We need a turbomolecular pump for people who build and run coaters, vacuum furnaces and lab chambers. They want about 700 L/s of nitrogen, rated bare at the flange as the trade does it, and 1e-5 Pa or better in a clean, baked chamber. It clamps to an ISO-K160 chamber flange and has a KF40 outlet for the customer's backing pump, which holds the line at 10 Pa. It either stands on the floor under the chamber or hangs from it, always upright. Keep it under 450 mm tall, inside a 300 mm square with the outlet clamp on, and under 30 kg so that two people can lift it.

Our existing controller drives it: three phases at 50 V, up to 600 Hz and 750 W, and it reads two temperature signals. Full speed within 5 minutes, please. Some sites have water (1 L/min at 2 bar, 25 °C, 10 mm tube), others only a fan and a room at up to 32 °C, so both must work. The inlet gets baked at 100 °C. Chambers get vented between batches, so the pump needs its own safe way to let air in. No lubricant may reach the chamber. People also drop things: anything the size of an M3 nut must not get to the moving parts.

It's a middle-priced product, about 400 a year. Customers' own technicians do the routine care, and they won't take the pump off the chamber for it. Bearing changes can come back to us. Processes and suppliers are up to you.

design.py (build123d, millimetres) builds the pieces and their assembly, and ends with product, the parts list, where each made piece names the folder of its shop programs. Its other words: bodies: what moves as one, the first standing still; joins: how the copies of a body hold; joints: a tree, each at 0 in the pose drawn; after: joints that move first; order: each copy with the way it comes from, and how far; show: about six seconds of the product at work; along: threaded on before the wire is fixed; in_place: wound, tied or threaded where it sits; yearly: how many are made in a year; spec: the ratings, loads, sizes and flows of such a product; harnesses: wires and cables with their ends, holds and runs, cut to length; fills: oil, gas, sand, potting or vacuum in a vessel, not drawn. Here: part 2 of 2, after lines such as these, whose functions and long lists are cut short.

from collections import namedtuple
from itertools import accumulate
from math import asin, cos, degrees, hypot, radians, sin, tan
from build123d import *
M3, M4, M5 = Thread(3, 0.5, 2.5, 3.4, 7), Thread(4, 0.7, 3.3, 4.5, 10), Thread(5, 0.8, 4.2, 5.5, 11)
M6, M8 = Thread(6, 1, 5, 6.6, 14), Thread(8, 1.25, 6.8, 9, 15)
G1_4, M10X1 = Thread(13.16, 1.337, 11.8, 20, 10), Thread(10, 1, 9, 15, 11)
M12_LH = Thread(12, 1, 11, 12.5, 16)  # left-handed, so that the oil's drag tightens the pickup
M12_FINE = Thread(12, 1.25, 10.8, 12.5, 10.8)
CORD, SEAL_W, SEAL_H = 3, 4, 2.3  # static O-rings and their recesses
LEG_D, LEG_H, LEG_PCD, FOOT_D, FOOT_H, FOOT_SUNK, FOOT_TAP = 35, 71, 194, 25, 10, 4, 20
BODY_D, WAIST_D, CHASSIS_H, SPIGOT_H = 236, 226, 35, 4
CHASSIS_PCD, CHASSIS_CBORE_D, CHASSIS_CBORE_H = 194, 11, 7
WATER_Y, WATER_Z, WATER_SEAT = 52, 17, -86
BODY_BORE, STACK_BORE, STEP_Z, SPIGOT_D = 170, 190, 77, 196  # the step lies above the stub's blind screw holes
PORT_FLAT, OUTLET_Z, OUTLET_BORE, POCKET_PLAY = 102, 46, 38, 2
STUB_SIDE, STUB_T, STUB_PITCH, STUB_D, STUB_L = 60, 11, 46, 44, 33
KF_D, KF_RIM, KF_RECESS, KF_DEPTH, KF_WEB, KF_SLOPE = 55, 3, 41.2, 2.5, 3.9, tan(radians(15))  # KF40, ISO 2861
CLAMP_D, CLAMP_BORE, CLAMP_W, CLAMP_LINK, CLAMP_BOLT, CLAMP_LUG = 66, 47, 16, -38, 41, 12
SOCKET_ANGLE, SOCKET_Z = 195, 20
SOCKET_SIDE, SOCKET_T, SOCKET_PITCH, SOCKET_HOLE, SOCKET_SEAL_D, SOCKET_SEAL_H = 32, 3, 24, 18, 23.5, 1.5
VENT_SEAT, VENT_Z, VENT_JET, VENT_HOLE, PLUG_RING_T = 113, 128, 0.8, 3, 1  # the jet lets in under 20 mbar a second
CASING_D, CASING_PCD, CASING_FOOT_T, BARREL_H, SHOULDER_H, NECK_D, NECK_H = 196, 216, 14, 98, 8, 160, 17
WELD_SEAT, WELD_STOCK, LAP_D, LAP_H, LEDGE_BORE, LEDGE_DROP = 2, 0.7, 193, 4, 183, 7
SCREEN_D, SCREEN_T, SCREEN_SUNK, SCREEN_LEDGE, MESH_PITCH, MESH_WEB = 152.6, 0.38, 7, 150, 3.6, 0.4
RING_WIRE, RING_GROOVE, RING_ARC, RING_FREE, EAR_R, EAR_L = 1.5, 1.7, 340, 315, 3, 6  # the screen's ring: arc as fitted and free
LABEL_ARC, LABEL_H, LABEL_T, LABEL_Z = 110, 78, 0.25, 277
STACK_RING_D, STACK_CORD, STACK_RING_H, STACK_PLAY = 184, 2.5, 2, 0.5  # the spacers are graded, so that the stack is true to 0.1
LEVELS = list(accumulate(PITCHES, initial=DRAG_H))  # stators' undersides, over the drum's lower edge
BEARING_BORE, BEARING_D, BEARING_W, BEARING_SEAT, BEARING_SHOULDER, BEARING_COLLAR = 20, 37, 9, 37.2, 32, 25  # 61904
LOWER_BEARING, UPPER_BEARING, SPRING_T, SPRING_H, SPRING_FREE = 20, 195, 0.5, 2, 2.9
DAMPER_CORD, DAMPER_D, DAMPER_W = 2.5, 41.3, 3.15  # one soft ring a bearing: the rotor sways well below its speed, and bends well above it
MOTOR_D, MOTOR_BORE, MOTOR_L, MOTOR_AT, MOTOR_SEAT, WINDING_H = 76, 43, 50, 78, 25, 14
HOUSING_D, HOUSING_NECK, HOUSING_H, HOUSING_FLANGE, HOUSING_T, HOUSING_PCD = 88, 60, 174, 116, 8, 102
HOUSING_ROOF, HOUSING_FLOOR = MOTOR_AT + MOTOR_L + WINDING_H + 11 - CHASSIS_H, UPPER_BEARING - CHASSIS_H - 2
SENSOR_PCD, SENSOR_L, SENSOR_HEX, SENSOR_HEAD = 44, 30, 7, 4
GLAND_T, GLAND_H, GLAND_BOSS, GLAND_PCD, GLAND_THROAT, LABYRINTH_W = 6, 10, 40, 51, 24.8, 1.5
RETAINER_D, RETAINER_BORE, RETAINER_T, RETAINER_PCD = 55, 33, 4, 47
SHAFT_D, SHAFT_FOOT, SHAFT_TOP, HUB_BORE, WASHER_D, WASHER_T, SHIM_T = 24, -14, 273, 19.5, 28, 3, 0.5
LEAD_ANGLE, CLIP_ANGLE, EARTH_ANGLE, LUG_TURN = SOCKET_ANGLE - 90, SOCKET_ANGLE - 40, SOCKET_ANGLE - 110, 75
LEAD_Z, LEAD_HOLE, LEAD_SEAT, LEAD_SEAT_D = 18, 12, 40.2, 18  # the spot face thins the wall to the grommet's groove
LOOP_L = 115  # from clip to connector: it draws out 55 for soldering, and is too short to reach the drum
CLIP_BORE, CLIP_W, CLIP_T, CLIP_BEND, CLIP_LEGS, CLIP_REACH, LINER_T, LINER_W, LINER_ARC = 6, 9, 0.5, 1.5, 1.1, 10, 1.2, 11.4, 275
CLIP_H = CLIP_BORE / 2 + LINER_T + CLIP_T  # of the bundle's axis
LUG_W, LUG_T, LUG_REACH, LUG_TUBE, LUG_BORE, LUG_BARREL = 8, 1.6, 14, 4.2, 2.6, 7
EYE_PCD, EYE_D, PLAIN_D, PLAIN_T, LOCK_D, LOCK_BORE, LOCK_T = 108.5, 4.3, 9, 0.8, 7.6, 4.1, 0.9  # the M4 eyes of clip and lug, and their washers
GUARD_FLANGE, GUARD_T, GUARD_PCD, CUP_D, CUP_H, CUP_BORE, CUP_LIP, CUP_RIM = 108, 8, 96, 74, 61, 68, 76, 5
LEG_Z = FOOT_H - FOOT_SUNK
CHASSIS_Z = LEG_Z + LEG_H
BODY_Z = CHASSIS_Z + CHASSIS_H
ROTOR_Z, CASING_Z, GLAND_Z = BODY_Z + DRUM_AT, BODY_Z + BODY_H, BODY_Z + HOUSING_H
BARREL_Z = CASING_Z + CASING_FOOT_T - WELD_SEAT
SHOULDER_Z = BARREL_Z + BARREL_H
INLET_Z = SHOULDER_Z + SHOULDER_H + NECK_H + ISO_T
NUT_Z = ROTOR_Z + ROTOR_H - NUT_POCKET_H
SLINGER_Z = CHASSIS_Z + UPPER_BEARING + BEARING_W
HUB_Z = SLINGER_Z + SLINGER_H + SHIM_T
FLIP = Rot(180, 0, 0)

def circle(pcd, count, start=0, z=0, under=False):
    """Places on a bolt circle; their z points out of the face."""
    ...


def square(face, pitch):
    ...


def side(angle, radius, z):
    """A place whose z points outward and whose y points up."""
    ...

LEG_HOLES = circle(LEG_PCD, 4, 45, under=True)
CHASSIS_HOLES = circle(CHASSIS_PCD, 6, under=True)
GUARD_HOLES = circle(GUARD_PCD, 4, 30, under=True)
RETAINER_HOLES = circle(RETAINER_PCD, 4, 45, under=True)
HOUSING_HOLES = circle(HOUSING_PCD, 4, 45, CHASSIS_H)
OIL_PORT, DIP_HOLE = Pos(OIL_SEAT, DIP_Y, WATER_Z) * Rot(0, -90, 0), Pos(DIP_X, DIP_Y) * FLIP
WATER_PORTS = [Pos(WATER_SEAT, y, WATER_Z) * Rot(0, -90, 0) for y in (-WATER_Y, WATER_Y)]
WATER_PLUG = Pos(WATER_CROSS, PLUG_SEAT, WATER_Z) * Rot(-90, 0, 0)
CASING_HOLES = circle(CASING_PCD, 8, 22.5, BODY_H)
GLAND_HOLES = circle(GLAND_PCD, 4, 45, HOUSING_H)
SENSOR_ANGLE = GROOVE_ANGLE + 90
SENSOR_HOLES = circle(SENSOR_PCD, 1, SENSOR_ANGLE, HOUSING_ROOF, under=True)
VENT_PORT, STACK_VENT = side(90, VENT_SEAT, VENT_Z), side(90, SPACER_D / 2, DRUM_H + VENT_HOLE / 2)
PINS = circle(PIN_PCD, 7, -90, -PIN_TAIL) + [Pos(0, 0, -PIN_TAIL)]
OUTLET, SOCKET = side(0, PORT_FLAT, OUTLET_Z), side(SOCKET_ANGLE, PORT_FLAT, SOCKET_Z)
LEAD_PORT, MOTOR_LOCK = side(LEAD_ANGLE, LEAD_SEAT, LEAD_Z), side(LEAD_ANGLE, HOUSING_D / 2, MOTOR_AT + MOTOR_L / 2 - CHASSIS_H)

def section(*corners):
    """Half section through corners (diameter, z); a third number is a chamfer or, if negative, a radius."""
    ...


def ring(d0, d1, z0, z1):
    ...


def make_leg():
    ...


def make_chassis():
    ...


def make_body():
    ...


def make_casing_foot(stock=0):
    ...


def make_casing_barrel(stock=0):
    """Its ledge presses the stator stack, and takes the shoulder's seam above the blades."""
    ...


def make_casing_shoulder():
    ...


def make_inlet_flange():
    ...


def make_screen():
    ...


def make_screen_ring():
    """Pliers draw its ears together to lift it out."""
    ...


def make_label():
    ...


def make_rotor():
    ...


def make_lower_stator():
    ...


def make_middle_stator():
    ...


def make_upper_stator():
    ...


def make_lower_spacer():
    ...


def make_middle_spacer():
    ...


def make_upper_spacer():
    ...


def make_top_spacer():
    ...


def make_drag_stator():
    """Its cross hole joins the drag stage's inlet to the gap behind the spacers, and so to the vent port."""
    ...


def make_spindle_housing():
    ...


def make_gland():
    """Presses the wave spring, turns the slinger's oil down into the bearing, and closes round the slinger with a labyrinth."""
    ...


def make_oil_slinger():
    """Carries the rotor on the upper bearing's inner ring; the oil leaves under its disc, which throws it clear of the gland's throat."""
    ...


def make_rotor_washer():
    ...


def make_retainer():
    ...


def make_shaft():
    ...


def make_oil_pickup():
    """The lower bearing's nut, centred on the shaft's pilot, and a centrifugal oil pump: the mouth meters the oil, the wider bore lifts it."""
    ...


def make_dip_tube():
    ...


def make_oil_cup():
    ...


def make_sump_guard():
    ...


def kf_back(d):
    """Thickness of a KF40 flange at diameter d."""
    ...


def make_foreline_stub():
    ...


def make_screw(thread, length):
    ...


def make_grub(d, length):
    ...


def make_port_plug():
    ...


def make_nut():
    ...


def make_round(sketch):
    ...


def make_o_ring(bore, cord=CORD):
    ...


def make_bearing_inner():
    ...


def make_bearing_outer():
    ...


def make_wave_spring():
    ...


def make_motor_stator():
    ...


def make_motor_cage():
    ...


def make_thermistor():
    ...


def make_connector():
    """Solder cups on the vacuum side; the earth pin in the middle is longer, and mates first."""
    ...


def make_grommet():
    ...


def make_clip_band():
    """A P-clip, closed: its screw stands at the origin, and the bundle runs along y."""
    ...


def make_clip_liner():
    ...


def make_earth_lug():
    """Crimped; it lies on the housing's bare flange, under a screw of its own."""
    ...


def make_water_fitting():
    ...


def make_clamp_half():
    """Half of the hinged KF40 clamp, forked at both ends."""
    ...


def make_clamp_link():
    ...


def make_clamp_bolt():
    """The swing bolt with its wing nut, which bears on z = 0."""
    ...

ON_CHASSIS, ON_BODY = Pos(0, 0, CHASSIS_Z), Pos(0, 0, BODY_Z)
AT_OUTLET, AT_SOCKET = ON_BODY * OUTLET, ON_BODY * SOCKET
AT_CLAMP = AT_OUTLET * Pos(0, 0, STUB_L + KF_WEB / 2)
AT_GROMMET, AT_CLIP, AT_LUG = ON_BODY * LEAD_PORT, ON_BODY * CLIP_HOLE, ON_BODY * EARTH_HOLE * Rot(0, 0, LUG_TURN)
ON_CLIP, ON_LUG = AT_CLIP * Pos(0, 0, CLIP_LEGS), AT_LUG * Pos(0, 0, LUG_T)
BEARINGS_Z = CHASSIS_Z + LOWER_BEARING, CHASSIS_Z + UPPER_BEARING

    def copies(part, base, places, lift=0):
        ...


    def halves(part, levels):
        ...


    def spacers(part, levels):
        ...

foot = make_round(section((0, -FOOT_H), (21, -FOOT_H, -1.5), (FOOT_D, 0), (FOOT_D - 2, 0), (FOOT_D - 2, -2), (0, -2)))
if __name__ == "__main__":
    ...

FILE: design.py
    foot_stud = make_round(section((0, -2), (FOOT_D - 2, -2), (FOOT_D - 2, 0), (M6.d, 0), (M6.d, 18, 0.6), (0, 18)))
    collar = make_round(section((10, 14), (13, 14), (13, 16), (12, 16), (12, 22), (17, 22), (17, 24, 0.6), (10, 24)))
    inlet_ring = make_round(section((149, -4), (152.7, -4), (152.7, -KF_WEB / 2), (155, -KF_WEB / 2), (155, KF_WEB / 2), (152.7, KF_WEB / 2), (152.7, 4), (149, 4)))
    outlet_ring = make_round(section((40, -4), (41, -4), (41, -KF_WEB / 2), (42, -KF_WEB / 2), (42, KF_WEB / 2), (41, KF_WEB / 2), (41, 4), (40, 4)))
    blank = make_round(section((0, KF_DEPTH), (KF_RECESS, KF_DEPTH), (KF_RECESS, 0), (KF_D, 0), (KF_D, KF_RIM), (STUB_D, kf_back(STUB_D)), (STUB_D, 5), (0, 5)))
    bearings, ports = [Pos(0, 0, z) for z in BEARINGS_Z], [ON_CHASSIS * OIL_PORT, ON_BODY * VENT_PORT]
    assembly = Compound(children=[
        ON_CHASSIS * make_chassis(),  # Chassis-1
        *copies(make_leg(), Pos(0, 0, LEG_Z), circle(LEG_PCD, 4, 45)),  # Leg
        *copies(make_grub(M8.d, 25), ON_CHASSIS, LEG_HOLES, 12.5),  # Leg stud
        *copies(foot, Pos(0, 0, FOOT_H), circle(LEG_PCD, 4, 45)),  # Foot
        *copies(foot_stud, Pos(0, 0, FOOT_H), circle(LEG_PCD, 4, 45)),  # Foot stud
        *copies(make_water_fitting(), ON_CHASSIS, WATER_PORTS),  # Water fitting
        *copies(collar, ON_CHASSIS, WATER_PORTS),  # Fitting collar
        ON_CHASSIS * WATER_PLUG * make_grub(M10X1.d, 8),  # Water plug-1
        *copies(make_round(ring(14, 10.2, 0, PLUG_RING_T)), Location(), ports),  # Plug ring
        *copies(make_port_plug(), Location(), ports, PLUG_RING_T),  # Port plug
        ON_CHASSIS * DIP_HOLE * make_dip_tube(),  # Dip tube-1
        ON_CHASSIS * make_shaft(),  # Shaft-1
        Pos(0, 0, CHASSIS_Z + MOTOR_AT) * make_motor_cage(),  # Motor cage-1
        Pos(0, 0, CHASSIS_Z + MOTOR_AT) * make_motor_stator(),  # Motor stator-1
        ON_BODY * MOTOR_LOCK * make_grub(M5.d, 6),  # Motor screw-1
        *copies(make_bearing_inner(), Location(), bearings),  # Bearing inner ring
        *copies(make_bearing_outer(), Location(), bearings),  # Bearing outer ring
        *copies(make_o_ring(BEARING_D, DAMPER_CORD), Location(), bearings, BEARING_W / 2),  # Damping ring
        ON_CHASSIS * make_retainer(),  # Retainer-1
        *copies(make_screw(M3, 10), ON_CHASSIS, RETAINER_HOLES, RETAINER_T),  # Retainer screw
        ON_CHASSIS * make_oil_pickup(),  # Oil pickup-1
        ON_CHASSIS * make_oil_cup(),  # Oil cup-1
        Pos(0, 0, CHASSIS_Z - SEAL_H / 2) * make_o_ring(CUP_LIP),  # Cup seal-1
        ON_CHASSIS * make_sump_guard(),  # Sump guard-1
        *copies(make_screw(M5, 16), ON_CHASSIS, GUARD_HOLES, GUARD_T),  # Guard screw
        ON_BODY * make_spindle_housing(),  # Spindle housing-1
        *copies(make_screw(M6, 20), ON_CHASSIS, HOUSING_HOLES, HOUSING_T),  # Housing screw
        ON_BODY * SENSOR_HOLES[0] * make_thermistor(),  # Thermistor-1
        AT_GROMMET * make_grommet(),  # Grommet-1
        AT_CLIP * make_clip_band(),  # Clip band-1
        AT_CLIP * make_clip_liner(),  # Clip liner-1
        AT_LUG * make_earth_lug(),  # Earth lug-1
        *copies(make_round(ring(PLAIN_D, EYE_D, 0, PLAIN_T)), Location(), [ON_CLIP, ON_LUG]),  # Plain washer
        *copies(make_round(ring(LOCK_D, LOCK_BORE, 0, LOCK_T)), Location(), [ON_CLIP, ON_LUG], PLAIN_T),  # Lock washer
        ON_CLIP * Pos(0, 0, PLAIN_T + LOCK_T) * make_screw(M4, 10),  # Clip screw-1
        ON_LUG * Pos(0, 0, PLAIN_T + LOCK_T) * make_screw(M4, 10),  # Earth screw-1
        Pos(0, 0, SLINGER_Z) * make_oil_slinger(),  # Oil slinger-1
        Pos(0, 0, SLINGER_Z) * make_wave_spring(),  # Wave spring-1
        Pos(0, 0, GLAND_Z) * make_gland(),  # Gland-1
        *copies(make_screw(M4, 12), ON_BODY, GLAND_HOLES, GLAND_T),  # Gland screw
        Pos(0, 0, BODY_Z + SEAL_H / 2) * make_o_ring(BODY_BORE),  # Chassis seal-1
        ON_BODY * make_body(),  # Body-1
        *copies(make_screw(M6, 40), ON_CHASSIS, CHASSIS_HOLES, -CHASSIS_CBORE_H),  # Chassis screw
        AT_SOCKET * Pos(0, 0, -SOCKET_SEAL_H / 2) * make_o_ring(SOCKET_HOLE, 2),  # Connector seal-1
        AT_SOCKET * make_connector(),  # Connector-1
        *copies(make_screw(M3, 8), ON_BODY, square(SOCKET, SOCKET_PITCH), SOCKET_T),  # Connector screw
        Pos(0, 0, ROTOR_Z) * make_drag_stator(),  # Drag stator-1
        Pos(0, 0, HUB_Z - SHIM_T) * make_round(ring(28, 20, 0, SHIM_T)),  # Rotor shim-1
        Pos(0, 0, ROTOR_Z) * make_rotor(),  # Rotor-1
        Pos(0, 0, NUT_Z) * make_rotor_washer(),  # Rotor washer-1
        Pos(0, 0, NUT_Z + WASHER_T) * make_nut(),  # Rotor nut-1
        *halves(make_lower_stator(), LEVELS[:3]),  # Lower stator
        *halves(make_middle_stator(), LEVELS[3:5]),  # Middle stator
        *halves(make_upper_stator(), LEVELS[5:7]),  # Upper stator
        *spacers(make_lower_spacer(), LEVELS[:3]),  # Lower spacer
        *spacers(make_middle_spacer(), LEVELS[3:5]),  # Middle spacer
        *spacers(make_upper_spacer(), LEVELS[5:6]),  # Upper spacer
        *spacers(make_top_spacer(), LEVELS[6:7]),  # Top spacer
        Pos(0, 0, SHOULDER_Z - LEDGE_DROP - STACK_RING_H / 2) * make_o_ring(STACK_RING_D, STACK_CORD),  # Stack ring-1
        Pos(0, 0, CASING_Z + SEAL_H / 2) * make_o_ring(SPIGOT_D),  # Casing seal-1
        Pos(0, 0, CASING_Z) * make_casing_foot(),  # Casing foot-1
        Pos(0, 0, BARREL_Z) * make_casing_barrel(),  # Casing barrel-1
        Pos(0, 0, SHOULDER_Z) * make_casing_shoulder(),  # Casing shoulder-1
        Pos(0, 0, INLET_Z) * make_inlet_flange(),  # Inlet flange-1
        *copies(make_screw(M8, 25), ON_BODY, CASING_HOLES, CASING_FOOT_T),  # Casing screw
        Location((0, 0, LABEL_Z), -90 - LABEL_ARC / 2) * make_label(),  # Label-1
        Pos(0, 0, INLET_Z - SCREEN_SUNK) * make_screen(),  # Screen-1
        Pos(0, 0, INLET_Z - SCREEN_SUNK + SCREEN_T + RING_WIRE / 2) * make_screen_ring(),  # Screen ring-1
        Pos(0, 0, INLET_Z + KF_WEB / 2) * inlet_ring,  # Inlet centring ring-1
        Pos(0, 0, INLET_Z + 2.5) * make_o_ring(154.5, 5.3),  # Inlet seal-1
        Pos(0, 0, INLET_Z) * make_round(ring(167.5, 164.7, 0, KF_WEB)),  # Inlet outer ring-1
        AT_OUTLET * Pos(0, 0, -SEAL_H / 2) * make_o_ring(STUB_D),  # Stub seal-1
        AT_OUTLET * make_foreline_stub(),  # Foreline stub-1
        *copies(make_screw(M5, 20), ON_BODY, square(OUTLET, STUB_PITCH), STUB_T),  # Stub screw
        AT_CLAMP * outlet_ring,  # Outlet centring ring-1
        AT_CLAMP * make_o_ring(42, 5),  # Outlet seal-1
        AT_CLAMP * Pos(0, 0, KF_WEB / 2) * blank,  # Outlet blank-1
        *copies(make_clamp_half(), AT_CLAMP, [Location(), FLIP]),  # Clamp half
        AT_CLAMP * Pos(CLAMP_LINK, 0, 0) * make_clamp_link(),  # Clamp link-1
        AT_CLAMP * Pos(CLAMP_BOLT, CLAMP_LUG, 0) * Rot(-90, 0, 110) * make_clamp_bolt(),  # Clamp bolt-1
    ])


def made(name, material, finish, **more):
    return {name: {"folder": name.lower().replace(" ", "_"), "material": material, "finish": finish, **more}}


def bought(what, material, finish, **more):
    return {"bought": what, "material": material, "finish": finish, **more}


def screw(size):
    return bought(size, STAINLESS, "stainless")


def seal(bore, cord=CORD):
    return bought(f"ORING {bore}x{cord}", "rubber FKM", "black rubber")


def threads(male, thread, z0, z1, **hand):
    return [{"male": male, "d": thread.d, "pitch": thread.pitch, "from": [0, 0, z0], "to": [0, 0, z1], **hand}]


def every(name, count):
    return [f"{name}-{k + 1}" for k in range(count)]


def put(names, way, travel):
    return {"put": [names] if isinstance(names, str) else names, "from": way, "travel": travel}


def spot(angle, radius, z):
    """A point of the wiring; z counts from the spindle housing's foot."""
    return (ON_BODY * side(angle, radius, z)).position


def way_out(z):
    """Through the grommet at this height, and round the head of a housing screw down to the clip."""
    fall = (z - HOUSING_T - CLIP_H) / 4
    return [spot(LEAD_ANGLE + 11 * k, radius, z - k * fall) for k, radius in enumerate((50, 61, 66, 67))]


ALUMINIUM, SHEET, STAINLESS, SATIN = "aluminium 6061-T6", "aluminium 5052-H32", "stainless steel 304", "#85827a stainless"
MOTOR = "frameless induction motor 76 x 50, bore 25, two poles, three phases, 50 V 600 Hz 750 W, 130 C PTC in the winding, for vacuum"
BEARING = "hybrid ceramic ball bearing 61904, 20 x 37 x 9, open, P4, clearance C4, phenolic cage, 45000 rpm in oil"
WAVE_SPRING = f"wave spring washer for a 37 bore, 36.6 x 31 x {SPRING_T}, free height {SPRING_FREE}, 60 N at {SPRING_H}"
FITTING = "push-in water fitting G1/4, 10 mm tube, round body with hexagon socket, 10 bar"
FOOT, CLAMP = "rubber foot with stud 25 x 10, M6 x 18, 28 kg", "KF clamp KF40, link hinge, wing nut"
ISO_RING, KF_RING = "centering ring ISO160, aluminium with FKM O-ring and outer ring", "KF40 centring ring, 304, with FKM O-ring 42 x 5"
P_CLIP = "P-clip 6 mm, band 9 wide, stainless steel lined with FKM, M4"
ABOVE, BELOW, RIGHT, LEFT, BEHIND, FRONT = [0, 0, 1], [0, 0, -1], [1, 0, 0], [-1, 0, 0], [0, 1, 0], [0, -1, 0]
SOCKET_WAY, LEAD_WAY = Plane(SOCKET).z_dir, Plane(LEAD_PORT).z_dir
PHASE_AMPS, SENSOR_AMPS = 12, 0.002  # 750 W at 50 V and a power factor of 0.72, in the run-up
CUPS = {name: (AT_SOCKET * pin).position for name, pin in zip([*"1234567", "PE"], PINS)}
CORE_Z, LEADS_R, GROOVE_R = MOTOR_AT - CHASSIS_H, MOTOR_BORE / 2 + 6, MOTOR_D / 2 - 2.2
WINDING_Z, OVER_WINDING = CORE_Z - WINDING_H, CORE_Z + MOTOR_L + WINDING_H + 3
DOWN_GROOVE = [spot(SENSOR_ANGLE, *at) for at in ((SENSOR_PCD / 2, OVER_WINDING), (GROOVE_R, OVER_WINDING), (GROOVE_R, CORE_Z - 3))]
ALONG_WALL = [spot(angle, radius, LEAD_Z + 2.5) for angle, radius in ((SENSOR_ANGLE, GROOVE_R - 1), (LEAD_ANGLE + 7, 32), (LEAD_ANGLE + 1, 38))]
LOOP = [spot(SOCKET_ANGLE + turn, radius, SOCKET_Z - drop) for turn, radius, drop in ((-15, 55, 5), (10, 50, 2), (23, 64, 0), (9, 70, 0))]
STATORS = every("Lower stator", 6) + every("Middle stator", 4) + every("Upper stator", 4)
SPACERS = every("Lower spacer", 3) + every("Middle spacer", 2) + ["Upper spacer-1", "Top spacer-1"]
CASING = ["Casing foot-1", "Casing barrel-1", "Casing shoulder-1", "Inlet flange-1"]

product = {
    "name": "Compound turbomolecular pump DN160, 800 L/s",
    "yearly": 400,
    "pieces": {
        **made("Chassis", ALUMINIUM, "anodised aluminium"),
        **made("Body", ALUMINIUM, "anodised aluminium"),
        **made("Leg", ALUMINIUM, "anodised aluminium"),
        **made("Sump guard", ALUMINIUM, "anodised aluminium"),
        **made("Oil cup", "PSU", "clear"),
        **made("Spindle housing", ALUMINIUM, "aluminium"),
        **made("Gland", STAINLESS, "stainless"),
        **made("Retainer", STAINLESS, "stainless"),
        **made("Shaft", "alloy steel 42CrMo4", "ground steel", threads=threads(True, M12_LH, SHAFT_FOOT, -2, hand="left")),
        **made("Oil pickup", STAINLESS, "stainless", threads=threads(False, M12_LH, 0, -M12_LH.depth, hand="left")),
        **made("Oil slinger", STAINLESS, "stainless"),
        **made("Dip tube", STAINLESS, "stainless"),
        **made("Rotor washer", STAINLESS, "stainless"),
        **made("Rotor", "aluminium 7075-T6", "aluminium"),
        **made("Drag stator", ALUMINIUM, "aluminium"),
        **made("Lower stator", SHEET, "aluminium"),
        **made("Middle stator", SHEET, "aluminium"),
        **made("Upper stator", SHEET, "aluminium"),
        **made("Lower spacer", ALUMINIUM, "aluminium"),
        **made("Middle spacer", ALUMINIUM, "aluminium"),
        **made("Upper spacer", ALUMINIUM, "aluminium"),
        **made("Top spacer", ALUMINIUM, "aluminium"),
        **made("Casing foot", STAINLESS, SATIN),
        **made("Casing barrel", STAINLESS, SATIN),
        **made("Casing shoulder", STAINLESS, SATIN),
        **made("Inlet flange", STAINLESS, SATIN),
        **made("Foreline stub", STAINLESS, SATIN),
        **made("Screen", STAINLESS, SATIN),
        **made("Screen ring", "stainless spring steel 301", "stainless", flexible=True),
        **made("Label", "polyester film", "white plastic", flexible=True),
        "Motor stator": bought(MOTOR, "laminated silicon steel, copper", "copper", grams=1450),
        "Motor cage": bought(MOTOR, "laminated silicon steel, copper", "steel", grams=420),
        "Bearing inner ring": bought(BEARING, "bearing steel 100Cr6", "ground steel", grams=16),
        "Bearing outer ring": bought(BEARING, "bearing steel 100Cr6", "ground steel", grams=20),
        "Wave spring": bought(WAVE_SPRING, "stainless spring steel 301", "stainless", flexible=True),
        "Thermistor": bought("screw-in NTC thermistor 10k, M4, probe 30 long, 200 C", STAINLESS, "stainless", grams=4, threads=threads(True, M4, 0, -6)),
        "Connector": bought("hermetic flange connector, 7 + PE glass-sealed pins, solder cups for AWG14, 250 V 13 A", STAINLESS, "blackened steel", grams=50),
        "Grommet": bought("rubber grommet for a 12 mm hole, 12 x 8, 2 mm panel, FKM", "rubber FKM", "black rubber", grams=1.3, flexible=True),
        "Clip band": bought(P_CLIP, STAINLESS, "stainless", grams=1.6),
        "Clip liner": bought(P_CLIP, "rubber FKM", "black rubber", grams=0.6, flexible=True),
        "Earth lug": bought("bare ring terminal 2.5 mm2, M4", "copper, tinned", "tin", grams=1.2),
        "Lock washer": bought("spring lock washer M4, DIN 127 B, 4.1 x 7.6 x 0.9, stainless", STAINLESS, "stainless"),
        "Water fitting": bought(FITTING, "brass", "nickel", grams=25, threads=threads(True, G1_4, 0, -7)),
        "Fitting collar": bought(FITTING, "pom", "black plastic", grams=1),
        "Water plug": bought("taper screw plug DIN906 M10x1, stainless", STAINLESS, "stainless", grams=4, threads=threads(True, M10X1, 0, -8)),
        "Port plug": bought("screw plug DIN908 M10x1, stainless, hexagon socket 5", STAINLESS, "stainless", grams=7, threads=threads(True, M10X1, -1, -8)),
        "Plug ring": bought("flat sealing ring DIN 7603 10 x 14 x 1, aluminium, for M10", "aluminium", "aluminium"),
        "Rotor shim": bought(f"shim ring 20 x 28 x {SHIM_T}, stainless, DIN 988", STAINLESS, "stainless"),  # picked to centre the blades in their gaps
        "Rotor nut": bought("hexagon nut ISO 8673 M12 x 1.25", STAINLESS, "stainless", threads=threads(False, M12_FINE, 0, M12_FINE.depth)),
        "Foot": bought(FOOT, "rubber", "black rubber", grams=4),
        "Foot stud": bought(FOOT, "zinc steel", "zinc steel", grams=10, threads=threads(True, M6, 0, 18)),
        "Inlet centring ring": bought(ISO_RING, "aluminium", "aluminium"),
        "Inlet outer ring": bought(ISO_RING, "aluminium", "aluminium"),
        "Inlet seal": bought(ISO_RING, "rubber FKM", "black rubber"),
        "Outlet centring ring": bought(KF_RING, STAINLESS, "stainless"),
        "Outlet seal": bought(KF_RING, "rubber FKM", "black rubber"),
        "Outlet blank": bought("KF blank flange KF40, stainless", STAINLESS, SATIN),
        "Clamp half": bought(CLAMP, "aluminium", "nickel"),
        "Clamp link": bought(CLAMP, STAINLESS, "stainless"),
        "Clamp bolt": bought(CLAMP, STAINLESS, SATIN),
        "Casing screw": screw("ISO4762 M8x25"), "Chassis screw": screw("ISO4762 M6x40"), "Housing screw": screw("ISO4762 M6x20"),
        "Stub screw": screw("ISO4762 M5x20"), "Guard screw": screw("ISO4762 M5x16"), "Gland screw": screw("ISO4762 M4x12"),
        "Retainer screw": screw("ISO4762 M3x10"), "Connector screw": screw("ISO4762 M3x8"), "Leg stud": screw("ISO4026 M8x25"),
        "Motor screw": screw("ISO4026 M5x6"), "Clip screw": screw("ISO4762 M4x10"), "Earth screw": screw("ISO4762 M4x10"), "Plain washer": screw("ISO7089 M4"),
        "Casing seal": seal(SPIGOT_D), "Chassis seal": seal(BODY_BORE), "Cup seal": seal(CUP_LIP), "Stub seal": seal(STUB_D),
        "Connector seal": seal(SOCKET_HOLE, 2), "Stack ring": seal(STACK_RING_D, STACK_CORD), "Damping ring": seal(BEARING_D, DAMPER_CORD),
    },
    "bodies": {"frame": ["Chassis-1"],
               "rotor": ["Shaft-1", "Rotor-1", "Rotor washer-1", "Rotor nut-1", "Rotor shim-1", "Oil slinger-1", "Motor cage-1", "Oil pickup-1",
                         *every("Bearing inner ring", 2)]},
    "joins": [
        *[[lower, upper, "weld"] for lower, upper in zip(CASING, CASING[1:])],  # TIG, from inside, 3 deep
        *[[name, "Shaft-1", "press"] for name in every("Bearing inner ring", 2)],
        ["Rotor-1", "Shaft-1", "press"],  # warmed, and dropped over the chilled shaft onto its shim
        ["Dip tube-1", "Chassis-1", "press"],
        ["Motor cage-1", "Shaft-1", "press"], ["Motor stator-1", "Spindle housing-1", "press"],  # shrunk together hot
        ["Label-1", "Casing barrel-1", "glue"],
        ["Screen ring-1", "Inlet flange-1", "snap"],
        ["Grommet-1", "Spindle housing-1", "snap"],  # its inner lip is folded through the hole, and springs open behind the wall
        ["Inlet centring ring-1", "Inlet flange-1", "rests"],
        ["Clamp half-1", "Foreline stub-1", "clamp"], ["Clamp half-2", "Foreline stub-1", "clamp"],
    ],
    "joints": [{"name": "spin", "type": "hinge", "on": "frame", "moves": "rotor", "at": [0, 0, CHASSIS_Z], "axis": ABOVE}],
    "harnesses": [{  # in the fore-vacuum, fed by an outside controller
        # The thermistor's pair comes first: it hangs straight down while the stator goes in with a dry groove over it.
        # Only then are the bare ends of all seven leads fed out through the grommet.
        "name": "Spindle", "after": "Thermistor-1",
        "ends": {
            "ntc": {"on": "Thermistor-1", "by": "lead", "at": spot(SENSOR_ANGLE, SENSOR_PCD / 2, HOUSING_ROOF - SENSOR_HEAD), "out": BELOW},
            "motor": {"on": "Motor stator-1", "by": "lead", "at": spot(LEAD_ANGLE, LEADS_R, WINDING_Z), "out": BELOW, "after": "Motor stator-1"},
            "earth": {"on": "Earth screw-1", "drawn": "Earth lug-1", "by": "ring M4", "at": (AT_LUG * Pos(LUG_REACH, 0, LUG_TUBE / 2)).position,
                      "out": Plane(AT_LUG).x_dir},
            # Soldered outside the body, through the connector's O-ring; an FEP sleeve is shrunk over each cup
            "socket": {"on": "Connector-1", "by": "solder", "at": CUPS["PE"], "out": -SOCKET_WAY, "pins": CUPS, "amps": 13},
        },
        "holds": {  # the dab is vacuum epoxy on the lower end turns
            "dab": {"by": "glue", "on": "Motor stator-1", "at": spot(SENSOR_ANGLE, GROOVE_R - 1, WINDING_Z + 3), "along": BELOW, "after": "Grommet-1"},
            "clip": {"by": "Clip liner-1", "at": (AT_CLIP * Pos(CLIP_REACH, 0, CLIP_H)).position, "along": Plane(AT_CLIP).y_dir, "after": "Clip screw-1"},
        },
        "runs": [
            {"via": ["ntc", 94, *DOWN_GROOVE, "dab"], "cover": "twisted", "dressed": True},
            {"via": ["dab", 112, *ALONG_WALL, *way_out(LEAD_Z + 2.5), "clip"], "cover": "twisted", "dressed": True},
            {"via": ["motor", 92, spot(LEAD_ANGLE, LEADS_R, LEAD_Z - 1), *way_out(LEAD_Z - 1), "clip"], "dressed": True},
            ["earth", 65, "clip"],
            {"via": ["clip", LOOP_L, *LOOP, "socket"], "cover": "ties"},  # ETFE ties; both sensors' pairs stay twisted within the bundle
        ],
        "wires": [
            ["U", "motor.1", "socket.1", "AWG14 PTFE brown", PHASE_AMPS],
            ["V", "motor.2", "socket.2", "AWG14 PTFE black", PHASE_AMPS],
            ["W", "motor.3", "socket.3", "AWG14 PTFE grey", PHASE_AMPS],
            ["PTC1", "motor.4", "socket.4", "AWG26 PTFE blue", SENSOR_AMPS],
            ["PTC2", "motor.5", "socket.5", "AWG26 PTFE blue", SENSOR_AMPS],
            ["NTC1", "ntc.1", "socket.6", "AWG26 PTFE white", SENSOR_AMPS],
            ["NTC2", "ntc.2", "socket.7", "AWG26 PTFE white", SENSOR_AMPS],
            ["PE", "earth.1", "socket.PE", "AWG14 PTFE green-yellow"],
        ],
    }],
    "order": [  # on a stand that is open below; the damping rings are folded into their grooves, not pushed straight
        {"group": "casing", "steps": [{"put": CASING[:1]}, *[put(name, ABOVE, 30) for name in CASING[1:]]]},
        {"group": "spindle", "steps": [{"put": ["Shaft-1"]}, put("Motor cage-1", BELOW, 160)]},  # then balanced again, on the cage's two end rings
        {"group": "housing", "steps": [{"put": ["Spindle housing-1"]}, put("Thermistor-1", BELOW, 160), put("Motor stator-1", BELOW, 120),
                                       put("Motor screw-1", LEAD_WAY, 20), put("Damping ring-2", ABOVE, 20), put("Grommet-1", LEAD_WAY, 20),
                                       put(["Clip band-1", "Clip liner-1"], ABOVE, 20), put("Earth lug-1", ABOVE, 20), put(every("Plain washer", 2), ABOVE, 20),
                                       put(every("Lock washer", 2), ABOVE, 20), put("Clip screw-1", ABOVE, 20), put("Earth screw-1", ABOVE, 20)]},
        {"put": ["Chassis-1"]},
        put("Water plug-1", BEHIND, 40), put("Dip tube-1", BELOW, 20),
        *[put([f"Water fitting-{k}", f"Fitting collar-{k}"], LEFT, 50) for k in (1, 2)],
        put(every("Leg stud", 4), BELOW, 30), put(every("Leg", 4), BELOW, 30),
        *[put([f"Foot-{k}", f"Foot stud-{k}"], BELOW, 30) for k in (1, 2, 3, 4)],
        put("Damping ring-1", BELOW, 40),
        put("@spindle", ABOVE, 70),
        put(["Bearing inner ring-1", "Bearing outer ring-1"], BELOW, 60),
        put("Oil pickup-1", BELOW, 50), put("Retainer-1", BELOW, 80), put(every("Retainer screw", 4), BELOW, 30),
        put("@housing", ABOVE, 260), put(every("Housing screw", 4), ABOVE, 260),
        put(["Bearing inner ring-2", "Bearing outer ring-2"], ABOVE, 100),
        put("Wave spring-1", ABOVE, 90), put("Oil slinger-1", ABOVE, 90), put("Gland-1", ABOVE, 90), put(every("Gland screw", 4), ABOVE, 90),
        # The harness's free end lies along the housing while the body is lowered, and is then hooked out through the connector's hole
        put("Chassis seal-1", ABOVE, 260), put("Body-1", ABOVE, 260), put(every("Chassis screw", 6), BELOW, 60),
        put("Connector seal-1", SOCKET_WAY, 40), put("Connector-1", SOCKET_WAY, 40), put(every("Connector screw", 4), SOCKET_WAY, 40),
        # The slack is laid flat in its loop from above, while the body is still open
        put("Drag stator-1", ABOVE, 190), put("Rotor shim-1", ABOVE, 60),
        put("Rotor-1", ABOVE, 190), put("Rotor washer-1", ABOVE, 30), put("Rotor nut-1", ABOVE, 30),
        # All that turns is now balanced in its own bearings, by trim screws in the rotor's two planes; the stators follow
        *[step for back, front, name in zip(STATORS[::2], STATORS[1::2], SPACERS) for step in (
            {"put": [back], "path": [[0, 130, 0]]}, {"put": [front], "path": [[0, -130, 0]]}, put(name, ABOVE, 130))],
        put("Stack ring-1", ABOVE, 20), put("Casing seal-1", ABOVE, 120), put("@casing", ABOVE, 120), put(every("Casing screw", 8), ABOVE, 170),
        put("Screen-1", ABOVE, 20), {"put": ["Screen ring-1"], "in_place": "opened"},  # squeezed shut, then let open into its groove
        put("Stub seal-1", RIGHT, 30), put("Foreline stub-1", RIGHT, 30), put(every("Stub screw", 4), RIGHT, 50),
        put(["Outlet centring ring-1", "Outlet seal-1"], RIGHT, 20), put("Outlet blank-1", RIGHT, 20),
        put("Clamp half-2", BELOW, 40), put("Clamp half-1", ABOVE, 40), put("Clamp link-1", FRONT, 20), put("Clamp bolt-1", BEHIND, 20),
        {"group": "sump", "steps": [{"put": ["Sump guard-1"]}, put("Oil cup-1", ABOVE, 70), put("Cup seal-1", ABOVE, 10)]},
        put("@sump", BELOW, 80), put(every("Guard screw", 4), BELOW, 90),
        *[put(f"{name}-{k}", way, 30) for k, way in ((1, LEFT), (2, BEHIND)) for name in ("Plug ring", "Port plug")],
        put("Label-1", FRONT, 80),
        put(["Inlet centring ring-1", "Inlet seal-1", "Inlet outer ring-1"], ABOVE, 20),
    ],
    "fills": [{"in": "Oil cup-1", "of": "mineral oil", "litres": 0.15}],
    "show": [{"move": {"spin": 180}, "seconds": 2}, {"move": {"spin": 1440}, "seconds": 4, "steady": True}],
    "spec": {
        "mates": [["Inlet flange-1", "ISO-K160 flange", [0, 0, INLET_Z], ABOVE],
                  ["Foreline stub-1", "KF40 flange", [PORT_FLAT + STUB_L, 0, BODY_Z + OUTLET_Z], RIGHT], ["Chassis-1", "G1/4"]],
        "vacuum": [*CASING, "Body-1", "Chassis-1", "Foreline stub-1", "Oil cup-1", "Connector-1"],
        "wetted": ["Rotor-1", "Drag stator-1", "Screen-1", "Body-1", "Chassis-1", "Spindle housing-1", "Foreline stub-1", *CASING, *STATORS, *SPACERS],
        "meets": ["air", "N2", "Ar"], "mbar": 6e-8, "bake_c": 100, "range_c": [5, 32],
        "rpm": 36000, "volts": 50, "watts": 750, "grams": 25000, "size": [None, BODY_D, 403],  # about 150 W once up to speed
        "flows": [{"of": "air", "bar": 0.001, "in": [0, 0, INLET_Z - 2], "out": [PORT_FLAT + STUB_L - 5, 0, BODY_Z + OUTLET_Z]},
                  {"of": "water", "bar": 2, "bore": 6, "in": [WATER_SEAT - 10, -WATER_Y, CHASSIS_Z + WATER_Z], "out": [WATER_SEAT - 10, WATER_Y, CHASSIS_Z + WATER_Z]}],
    },
}
